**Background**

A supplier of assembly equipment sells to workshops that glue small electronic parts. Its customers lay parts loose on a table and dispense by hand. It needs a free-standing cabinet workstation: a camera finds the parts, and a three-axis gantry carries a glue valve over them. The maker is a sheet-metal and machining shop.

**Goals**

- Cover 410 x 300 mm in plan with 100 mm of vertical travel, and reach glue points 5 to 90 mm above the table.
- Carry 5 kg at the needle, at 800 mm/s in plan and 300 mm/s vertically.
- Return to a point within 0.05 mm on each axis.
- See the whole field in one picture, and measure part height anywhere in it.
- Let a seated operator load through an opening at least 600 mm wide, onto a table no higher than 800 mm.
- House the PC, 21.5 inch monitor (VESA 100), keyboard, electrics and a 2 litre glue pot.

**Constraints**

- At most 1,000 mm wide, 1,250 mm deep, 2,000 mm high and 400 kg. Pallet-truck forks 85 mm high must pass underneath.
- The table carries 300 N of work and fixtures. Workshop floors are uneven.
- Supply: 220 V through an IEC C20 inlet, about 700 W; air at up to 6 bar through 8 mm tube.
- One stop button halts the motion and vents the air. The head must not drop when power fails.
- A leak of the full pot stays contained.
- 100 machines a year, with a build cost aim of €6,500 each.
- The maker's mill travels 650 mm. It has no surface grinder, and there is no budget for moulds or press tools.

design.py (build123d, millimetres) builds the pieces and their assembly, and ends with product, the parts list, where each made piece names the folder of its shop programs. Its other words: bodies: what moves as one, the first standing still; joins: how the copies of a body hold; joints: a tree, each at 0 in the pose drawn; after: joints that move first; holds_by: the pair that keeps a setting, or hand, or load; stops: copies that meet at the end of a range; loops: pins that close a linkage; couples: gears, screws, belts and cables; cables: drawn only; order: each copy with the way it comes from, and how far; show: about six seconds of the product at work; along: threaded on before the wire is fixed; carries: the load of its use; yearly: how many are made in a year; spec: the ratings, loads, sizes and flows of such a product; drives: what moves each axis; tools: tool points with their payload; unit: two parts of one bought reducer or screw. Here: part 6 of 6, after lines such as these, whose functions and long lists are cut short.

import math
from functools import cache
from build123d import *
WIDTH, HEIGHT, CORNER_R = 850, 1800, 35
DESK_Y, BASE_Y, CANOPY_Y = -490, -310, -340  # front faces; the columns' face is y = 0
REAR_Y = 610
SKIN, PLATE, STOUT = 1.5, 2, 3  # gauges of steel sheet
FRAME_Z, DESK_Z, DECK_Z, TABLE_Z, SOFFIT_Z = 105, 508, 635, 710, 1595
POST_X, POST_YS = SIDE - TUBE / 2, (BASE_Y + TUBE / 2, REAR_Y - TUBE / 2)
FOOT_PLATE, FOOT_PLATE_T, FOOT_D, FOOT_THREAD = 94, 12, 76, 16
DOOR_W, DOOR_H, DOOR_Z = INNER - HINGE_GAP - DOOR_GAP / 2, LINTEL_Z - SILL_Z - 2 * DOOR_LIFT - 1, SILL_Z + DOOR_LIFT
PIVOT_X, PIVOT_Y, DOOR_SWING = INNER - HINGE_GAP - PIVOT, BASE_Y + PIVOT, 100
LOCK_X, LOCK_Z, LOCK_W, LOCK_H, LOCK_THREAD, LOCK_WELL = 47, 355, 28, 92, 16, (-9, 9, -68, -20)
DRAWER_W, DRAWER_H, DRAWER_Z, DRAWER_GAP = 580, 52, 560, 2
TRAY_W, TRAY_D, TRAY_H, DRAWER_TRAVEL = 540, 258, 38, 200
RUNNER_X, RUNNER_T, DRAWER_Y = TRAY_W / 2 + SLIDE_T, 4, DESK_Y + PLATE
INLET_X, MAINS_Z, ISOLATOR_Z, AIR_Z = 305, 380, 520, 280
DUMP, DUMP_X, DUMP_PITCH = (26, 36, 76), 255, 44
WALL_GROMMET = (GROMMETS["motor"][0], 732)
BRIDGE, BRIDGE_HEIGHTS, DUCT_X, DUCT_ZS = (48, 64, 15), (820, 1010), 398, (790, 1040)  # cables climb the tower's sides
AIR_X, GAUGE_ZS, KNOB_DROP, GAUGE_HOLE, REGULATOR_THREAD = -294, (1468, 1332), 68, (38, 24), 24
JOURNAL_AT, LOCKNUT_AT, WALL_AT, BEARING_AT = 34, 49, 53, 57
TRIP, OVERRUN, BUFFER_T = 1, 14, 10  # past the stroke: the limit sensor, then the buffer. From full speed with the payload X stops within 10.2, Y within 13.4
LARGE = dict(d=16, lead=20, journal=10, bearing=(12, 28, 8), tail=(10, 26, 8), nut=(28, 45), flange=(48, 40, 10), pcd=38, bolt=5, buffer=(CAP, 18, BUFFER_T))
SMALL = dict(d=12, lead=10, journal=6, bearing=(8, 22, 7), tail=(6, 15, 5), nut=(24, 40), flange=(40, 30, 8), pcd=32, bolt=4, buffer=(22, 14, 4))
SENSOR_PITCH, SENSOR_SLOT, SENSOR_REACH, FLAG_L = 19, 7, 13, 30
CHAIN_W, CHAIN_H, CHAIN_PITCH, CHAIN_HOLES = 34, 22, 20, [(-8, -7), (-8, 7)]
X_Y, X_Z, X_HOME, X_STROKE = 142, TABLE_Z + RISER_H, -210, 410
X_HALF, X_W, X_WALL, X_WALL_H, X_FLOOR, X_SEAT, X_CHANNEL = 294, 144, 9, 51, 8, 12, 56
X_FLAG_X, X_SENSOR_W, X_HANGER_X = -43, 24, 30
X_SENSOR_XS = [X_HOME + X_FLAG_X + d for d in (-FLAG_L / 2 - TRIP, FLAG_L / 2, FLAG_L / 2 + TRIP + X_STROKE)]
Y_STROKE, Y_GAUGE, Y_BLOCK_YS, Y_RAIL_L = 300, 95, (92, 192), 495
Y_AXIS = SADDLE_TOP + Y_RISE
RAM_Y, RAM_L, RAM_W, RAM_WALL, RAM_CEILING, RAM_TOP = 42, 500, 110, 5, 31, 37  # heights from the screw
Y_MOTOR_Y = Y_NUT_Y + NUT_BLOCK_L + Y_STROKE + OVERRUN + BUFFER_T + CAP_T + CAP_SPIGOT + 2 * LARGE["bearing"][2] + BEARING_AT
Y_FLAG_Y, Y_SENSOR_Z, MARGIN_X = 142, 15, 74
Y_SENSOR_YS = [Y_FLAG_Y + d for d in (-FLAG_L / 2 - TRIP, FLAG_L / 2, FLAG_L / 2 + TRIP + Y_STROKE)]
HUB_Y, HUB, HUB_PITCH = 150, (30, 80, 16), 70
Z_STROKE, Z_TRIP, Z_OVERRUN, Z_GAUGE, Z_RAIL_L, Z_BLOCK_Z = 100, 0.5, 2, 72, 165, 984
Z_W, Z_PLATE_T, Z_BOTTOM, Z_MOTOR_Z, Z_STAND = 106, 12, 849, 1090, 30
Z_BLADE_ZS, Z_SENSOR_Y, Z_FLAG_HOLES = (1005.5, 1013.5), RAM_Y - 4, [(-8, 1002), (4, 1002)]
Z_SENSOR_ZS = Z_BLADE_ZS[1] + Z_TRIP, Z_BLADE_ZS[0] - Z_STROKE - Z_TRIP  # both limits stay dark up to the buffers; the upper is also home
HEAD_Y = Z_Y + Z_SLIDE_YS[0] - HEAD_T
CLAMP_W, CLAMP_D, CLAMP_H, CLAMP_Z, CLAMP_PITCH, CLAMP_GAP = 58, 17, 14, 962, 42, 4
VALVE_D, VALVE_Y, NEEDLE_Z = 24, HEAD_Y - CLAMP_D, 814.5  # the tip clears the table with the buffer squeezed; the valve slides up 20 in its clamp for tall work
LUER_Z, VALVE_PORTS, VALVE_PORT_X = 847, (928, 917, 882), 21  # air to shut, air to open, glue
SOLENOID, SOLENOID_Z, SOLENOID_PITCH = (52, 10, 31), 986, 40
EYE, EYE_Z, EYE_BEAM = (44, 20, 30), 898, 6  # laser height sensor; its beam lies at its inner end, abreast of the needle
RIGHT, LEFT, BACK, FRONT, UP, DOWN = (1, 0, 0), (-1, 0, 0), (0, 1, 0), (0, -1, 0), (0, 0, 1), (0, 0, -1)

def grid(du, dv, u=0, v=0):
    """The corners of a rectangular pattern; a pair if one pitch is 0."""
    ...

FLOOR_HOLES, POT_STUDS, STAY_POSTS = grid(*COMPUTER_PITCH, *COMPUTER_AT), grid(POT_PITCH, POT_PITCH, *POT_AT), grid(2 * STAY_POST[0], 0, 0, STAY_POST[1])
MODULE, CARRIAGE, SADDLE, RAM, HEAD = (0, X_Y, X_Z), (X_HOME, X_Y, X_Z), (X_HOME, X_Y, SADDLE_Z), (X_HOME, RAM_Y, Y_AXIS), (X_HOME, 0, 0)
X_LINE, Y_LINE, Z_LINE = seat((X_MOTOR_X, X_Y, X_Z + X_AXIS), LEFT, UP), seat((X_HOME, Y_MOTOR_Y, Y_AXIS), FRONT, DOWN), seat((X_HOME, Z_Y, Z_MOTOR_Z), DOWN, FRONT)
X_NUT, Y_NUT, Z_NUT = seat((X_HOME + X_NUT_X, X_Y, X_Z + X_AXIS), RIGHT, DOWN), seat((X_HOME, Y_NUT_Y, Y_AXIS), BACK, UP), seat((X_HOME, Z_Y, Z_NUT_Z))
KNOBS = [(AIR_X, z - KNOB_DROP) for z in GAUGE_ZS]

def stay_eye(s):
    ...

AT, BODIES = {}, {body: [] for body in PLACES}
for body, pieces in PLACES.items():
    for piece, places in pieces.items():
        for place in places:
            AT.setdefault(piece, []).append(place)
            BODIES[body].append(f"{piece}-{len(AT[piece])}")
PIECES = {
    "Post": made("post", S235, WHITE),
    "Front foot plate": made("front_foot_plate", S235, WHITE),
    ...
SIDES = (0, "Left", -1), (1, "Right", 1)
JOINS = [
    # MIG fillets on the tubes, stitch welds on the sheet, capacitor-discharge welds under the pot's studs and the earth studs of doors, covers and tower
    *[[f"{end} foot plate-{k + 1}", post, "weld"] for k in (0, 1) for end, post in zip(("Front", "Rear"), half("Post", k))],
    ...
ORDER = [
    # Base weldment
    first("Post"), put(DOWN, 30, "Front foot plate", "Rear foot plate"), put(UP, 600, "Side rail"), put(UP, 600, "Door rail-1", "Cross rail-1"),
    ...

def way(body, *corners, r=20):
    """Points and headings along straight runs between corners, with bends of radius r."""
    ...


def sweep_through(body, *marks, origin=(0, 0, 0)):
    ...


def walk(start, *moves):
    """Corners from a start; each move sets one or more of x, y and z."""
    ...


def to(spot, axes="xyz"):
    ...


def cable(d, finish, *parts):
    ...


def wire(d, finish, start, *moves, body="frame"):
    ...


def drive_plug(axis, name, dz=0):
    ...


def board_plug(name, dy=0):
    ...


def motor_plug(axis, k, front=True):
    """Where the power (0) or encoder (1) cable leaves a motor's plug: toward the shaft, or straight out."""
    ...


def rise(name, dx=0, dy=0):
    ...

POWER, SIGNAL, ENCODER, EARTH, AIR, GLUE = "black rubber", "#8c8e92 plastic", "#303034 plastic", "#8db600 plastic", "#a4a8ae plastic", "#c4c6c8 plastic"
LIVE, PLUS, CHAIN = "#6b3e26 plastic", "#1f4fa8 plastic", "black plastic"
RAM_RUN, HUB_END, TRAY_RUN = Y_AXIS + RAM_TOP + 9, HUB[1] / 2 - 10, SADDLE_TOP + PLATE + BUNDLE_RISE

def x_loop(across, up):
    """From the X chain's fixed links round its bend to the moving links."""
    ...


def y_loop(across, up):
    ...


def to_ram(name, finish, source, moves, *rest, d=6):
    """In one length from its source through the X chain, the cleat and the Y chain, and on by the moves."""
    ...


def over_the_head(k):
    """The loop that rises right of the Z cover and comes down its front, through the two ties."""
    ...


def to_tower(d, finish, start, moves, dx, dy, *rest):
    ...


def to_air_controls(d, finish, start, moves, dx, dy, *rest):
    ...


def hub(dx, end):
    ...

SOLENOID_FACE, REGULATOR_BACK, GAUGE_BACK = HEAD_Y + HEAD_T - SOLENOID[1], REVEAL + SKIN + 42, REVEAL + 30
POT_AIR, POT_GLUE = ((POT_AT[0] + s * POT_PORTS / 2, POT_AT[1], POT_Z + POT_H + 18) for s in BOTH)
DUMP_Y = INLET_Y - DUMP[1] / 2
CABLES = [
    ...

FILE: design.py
    to_air_controls(8, AIR, (DUMP_X - DUMP[0] / 2, DUMP_Y, AIR_Z), [{"x": -230}], -6, 6, {"z": KNOBS[1][1]}, {"y": REGULATOR_BACK}),
    wire(6, AIR, (AIR_X - 18, REGULATOR_BACK - 15, KNOBS[1][1]), {"x": AIR_X - 45}, {"z": KNOBS[0][1]}, {"x": AIR_X - 18}),
    *[wire(4, AIR, (x - 8, REGULATOR_BACK, z + 11), {"y": REGULATOR_BACK + 20}, {"z": z + KNOB_DROP - 5}, {"y": GAUGE_BACK}) for x, z in KNOBS],
    to_air_controls(6, AIR, POT_AIR, [{"z": 505}, {"x": -362}], 4, -2, {"z": KNOBS[1][1] - 10}, {"y": REGULATOR_BACK}),
    # X axis
    *[wire(6, finish, drive_plug("X", name), {"y": rise("motor", 0, -12)[1]}, {"x": rise("motor", 7 * s)[0]}, {"z": WALL_GROMMET[1] + 12}, {"y": 262},
           {**to(motor_plug("X", k, False)), "y": 220}, to(motor_plug("X", k, False))) for k, (name, finish, s) in enumerate((("motor", POWER, -1), ("encoder", ENCODER, 1)))],
    *[to_tower(3, POWER, board_plug(f"X sensor {k + 1}"), [], 14, 14 - 5 * k, {"z": WALL_GROMMET[1] + 2}, {"x": WALL_GROMMET[0] - 10 - 4 * k},
               {"y": X_Y + X_W / 2 + 10}, {"x": x}, {"z": X_Z + X_SENSOR_W - 3.5}) for k, x in enumerate(X_SENSOR_XS)],
    *[cable(5, CHAIN, loop(across, up)) for loop in (x_loop, y_loop) for across, up in grid(CHAIN_W - 5, CHAIN_H - 5)],
    # Y axis
    *[to_ram(f"Y {name}", finish, [drive_plug("Y", name)],
             [{"y": 64 + 7 * k}, {"x": X_HOME + 27 + 8 * k}, {"z": RAM_RUN - 4}, {"y": Y_MOTOR_Y - 15}, {**to(motor_plug("Y", k)), "y": Y_MOTOR_Y + 25}, to(motor_plug("Y", k))])
      for k, (name, finish) in enumerate((("motor", POWER), ("encoder", ENCODER)))],
    to_ram("signals", POWER, [board_plug("head"), {"y": 340}, {"z": 562}], [{"y": 79}, {"x": X_HOME}, {"z": RAM_RUN}, to(hub(0, -1))]),
    *[wire(3, POWER, (X_HOME - RAM_W / 2 - SENSOR_SLOT, y, Y_AXIS + Y_SENSOR_Z + 3.5), {"z": RAM_RUN}, *moves, body="ram") for y, moves in zip(Y_SENSOR_YS, (
        [{"x": X_HOME - HUB[0] / 2}], [{"x": X_HOME - HUB[0] / 2}], [{"x": X_HOME}, to(hub(0, 1))]))],
    # Z axis and head
    *[to_ram(f"Z {name}", finish, [drive_plug("Z", name)],
             [{"y": 48 + 7 * k}, {"z": 1065}, {**to(motor_plug("Z", k)), "y": 50, "z": 1115}, {**to(motor_plug("Z", k)), "z": 1145}, to(motor_plug("Z", k))])
      for k, (name, finish) in enumerate((("motor", POWER), ("encoder", ENCODER)))],
    wire(3, PLUS, hub(-12, -1), {"y": 90}, {"z": 1000}, {"y": 50, "z": 1040}, {"z": motor_plug("Z", 0, False)[2]}, to(motor_plug("Z", 0, False)), body="ram"),  # brake
    *[wire(3, SIGNAL, (X_HOME + Z_W / 2 + SENSOR_SLOT, Z_SENSOR_Y + 3.5, z), {"y": 100 - 30 * k}, {"z": RAM_RUN + 4 - 4 * k}, {"y": HUB_Y - 15 + 20 * k},
           {"x": X_HOME + HUB[0] / 2}, body="ram") for k, z in enumerate(Z_SENSOR_ZS)],
    to_ram("air", AIR, [(AIR_X + 10, REGULATOR_BACK, KNOBS[0][1] - 10), {"y": rise("motor")[1]}, {"x": DUCT_X}, {"z": DUCT_ZS[0] - 10}], [{"y": 68}, {"y": 52, "z": 1046}],
           over_the_head(0), sweep_through("head", ((-20, SOLENOID_FACE, 977), (0.4, 0.7, -0.6)), origin=HEAD)),
    to_ram("glue", GLUE, [POT_GLUE, {"z": 520}, {"x": -370}, {"y": rise("signal", 2, 16)[1]}, to(rise("signal", 2, 16)), {"z": DECK_Z + 30}],  # round the electrics, on the left
           [{"y": 68}, {"y": 52, "z": 1046}], over_the_head(1),
           sweep_through("head", ((0, VALVE_Y - 21, 984), (0.95, 0, -0.3)), ((38, VALVE_Y - 16, 970), (0.7, 0.1, -0.7)), ((49, VALVE_Y - 10, 945), DOWN),
                         ((46, VALVE_Y, VALVE_PORTS[2] + 22), DOWN), ((VALVE_PORT_X, VALVE_Y, VALVE_PORTS[2]), LEFT), origin=HEAD)),
    *[cable(d, SIGNAL, way("ram", *walk(hub(dx, -1), {"y": 95}, {"z": 985}, {"x": X_HOME + 48 + dx, "y": 72, "z": 1022}, {"y": 52, "z": 1050})), over_the_head(k),
            sweep_through("head", *end, origin=HEAD))
      for k, d, dx, end in ((2, 4, 7, [((-19, SOLENOID_FACE, 995), (0.5, 0.7, -0.5))]),
                            (3, 3, 12, [((-48, VALVE_Y, 985), DOWN), ((-62, VALVE_Y, 940), DOWN), ((-62, VALVE_Y, EYE_Z + EYE[2] / 2), DOWN)]))],
    wire(3, SIGNAL, (X_HOME - 85, VALVE_Y, EYE_Z + EYE[2] / 2), {"z": CLAMP_Z - 12}, {"x": X_HOME - 35, "y": HEAD_Y - 2.5}, {"x": X_HOME + 35},
         {"x": X_HOME + 85, "y": VALVE_Y}, {"z": EYE_Z + EYE[2] / 2}, body="head"),  # behind the valve, from one height sensor to the other
    *[cable(4, AIR, sweep_through("head", ((20, SOLENOID_FACE, SOLENOID_Z - 9 + 18 * k), (0.5, -0.85, 0)), ((36 + 5 * k, VALVE_Y, CLAMP_Z), DOWN),
                                  ((36 + 5 * k, VALVE_Y, z + 15), DOWN), ((VALVE_PORT_X, VALVE_Y, z), LEFT), origin=HEAD)) for k, z in enumerate(VALVE_PORTS[:2])],
]

# ---------------------------------------------------------------- The product
AXES = {"X": (X_LINE, LARGE, "frame", 1.27, 800), "Y": (Y_LINE, LARGE, "ram", 0.64, 800), "Z": (Z_LINE, SMALL, "ram", 0.64, 300)}  # line, screw, body, N m, mm/s
EFFICIENCY, OVERLOAD = 0.9, 3


def thrust(torque, screw):
    return round(2000 * math.pi * EFFICIENCY * torque / screw["lead"])


def bead(x, y, w, d):
    """Measures a part's height, lays a bead round its rim and lifts off."""
    corners = {"X": x + w}, {"Y": y + d}, {"X": x}, {"Y": y}
    return [{"move": {"X": x + Z_W / 2 + STOUT + EYE_BEAM, "Y": y}, "seconds": 0.6}, {"move": {"X": x}, "seconds": 0.25}, {"move": {"Z": Z_STROKE}, "seconds": 0.5},
            *[{"move": corner, "seconds": 0.35} for corner in corners], {"move": {"Z": 30}, "seconds": 0.4}]


product = {
    "name": "Cabinet XYZ gantry workstation, vision glue dispensing robot",
    "yearly": 100,
    "pieces": PIECES,
    "bodies": BODIES,
    "joins": JOINS,
    "joints": [
        # An axis works from 0 to its stroke; its range adds the overrun past the limit sensor to the buffer.
        {"name": "X", "type": "slide", "on": "frame", "moves": "carriage", "at": X_NUT.position, "axis": RIGHT, "range": [-OVERRUN, X_STROKE + OVERRUN]},
        {"name": "Y", "type": "slide", "on": "carriage", "moves": "ram", "at": Y_NUT.position, "axis": FRONT, "range": [-OVERRUN, Y_STROKE + OVERRUN]},
        {"name": "Z", "type": "slide", "on": "ram", "moves": "head", "at": Z_NUT.position, "axis": DOWN, "range": [-Z_OVERRUN, Z_STROKE + Z_OVERRUN]},
        *[{"name": f"{a} rotor", "type": "hinge", "on": body, "moves": f"{a} rotor", "at": (line * Pos(0, 0, BEARING_AT)).position, "axis": line.z_axis.direction}
          for a, (line, _, body, _, _) in AXES.items()],
        *[joint for k, name, s in SIDES for side in [name.lower()] for joint in (
            {"name": f"{side} door", "type": "hinge", "on": "frame", "moves": f"{side} door", "at": (s * PIVOT_X, PIVOT_Y, DOOR_Z), "axis": (0, 0, s),
             "range": [0, DOOR_SWING], "after": {f"{side} latch": 90}},
            {"name": f"{side} stay", "type": "hinge", "on": f"{side} door", "moves": f"{side} stay", "at": (*stay_eye(s), DOOR_Z + SKIN), "axis": UP},
            {"name": f"{side} latch", "type": "hinge", "on": f"{side} door", "moves": f"{side} latch", "at": (s * LOCK_X, BASE_Y, LOCK_Z), "axis": (0, -s, 0),
             "range": [0, 90], "holds_by": [f"Lock handle-{k + 1}", f"Lock case-{k + 1}"]})],  # the handle lifts out to turn, and latches flat in its case
        {"name": "drawer", "type": "slide", "on": "frame", "moves": "drawer", "at": (RUNNER_X, DRAWER_Y, DRAWER_Z), "axis": FRONT, "range": [0, DRAWER_TRAVEL]},  # stops and detent lie inside the slides
    ],
    "stops": [
        {"joint": "X", "at": -OVERRUN, "between": ["X carriage-1", "X buffer-1"]},
        {"joint": "X", "at": X_STROKE + OVERRUN, "between": ["X carriage-1", "X buffer-3"]},
        {"joint": "Y", "at": -OVERRUN, "between": ["Saddle-1", "Y front buffer-1"]},
        {"joint": "Y", "at": Y_STROKE + OVERRUN, "between": ["Y nut block-1", "Y rear buffer-1"]},
        {"joint": "Z", "at": -Z_OVERRUN, "between": ["Z ball nut-1", "Z buffer-1"]},
        {"joint": "Z", "at": Z_STROKE + Z_OVERRUN, "between": ["Z ball nut-1", "Z buffer-2"]},
        *[{"joint": f"{name.lower()} door", "at": DOOR_SWING, "between": [f"Door stay-{k + 1}", f"Stay sleeve-{k + 1}"]} for k, name, _ in SIDES],
    ],
    "loops": [{"between": [f"{name.lower()} stay", "frame"], "type": "slot", "at": (*STAY_POSTS[k], DOOR_Z + SKIN), "axis": UP, "along": AT["Door stay"][k].x_axis.direction}
              for k, name, _ in SIDES],
    "couples": [{"follows": f"{a} rotor", "drive": a, "ratio": (-360 if a == "Z" else 360) / screw["lead"], "between": [f"{a} ball screw-1", f"{a} ball nut-1"], "unit": True}
                for a, (_, screw, _, _, _) in AXES.items()],
    "drives": [{"joint": a, "by": [f"{a} motor-1", f"{a} motor shaft-1"], "rated": thrust(torque, screw), "peak": thrust(OVERLOAD * torque, screw), "speed": speed, "brake": a == "Z"}
               for a, (_, screw, _, torque, speed) in AXES.items()],
    "tools": [{"on": "Needle-1", "at": (X_HOME, VALVE_Y, NEEDLE_Z), "payload_kg": 5}],
    "cables": CABLES,
    "order": ORDER,
    "show": [{"light": True, "seconds": 0.3}, *bead(40, 190, 120, 100), *bead(280, 60, 120, 100), {"move": {"X": 0, "Y": 0, "Z": 0}, "seconds": 0.8}],
    "carries": [{"on": ["Granite bed-1"], "newtons": 300}],
    "spec": {"size": [2 * POST_X + FOOT_D, REAR_Y - DESK_Y, HEIGHT], "volts": 220, "watts": 700,
             "grams": 330000,
             "mates": [["Monitor bracket-1", "VESA 100"]]},
}
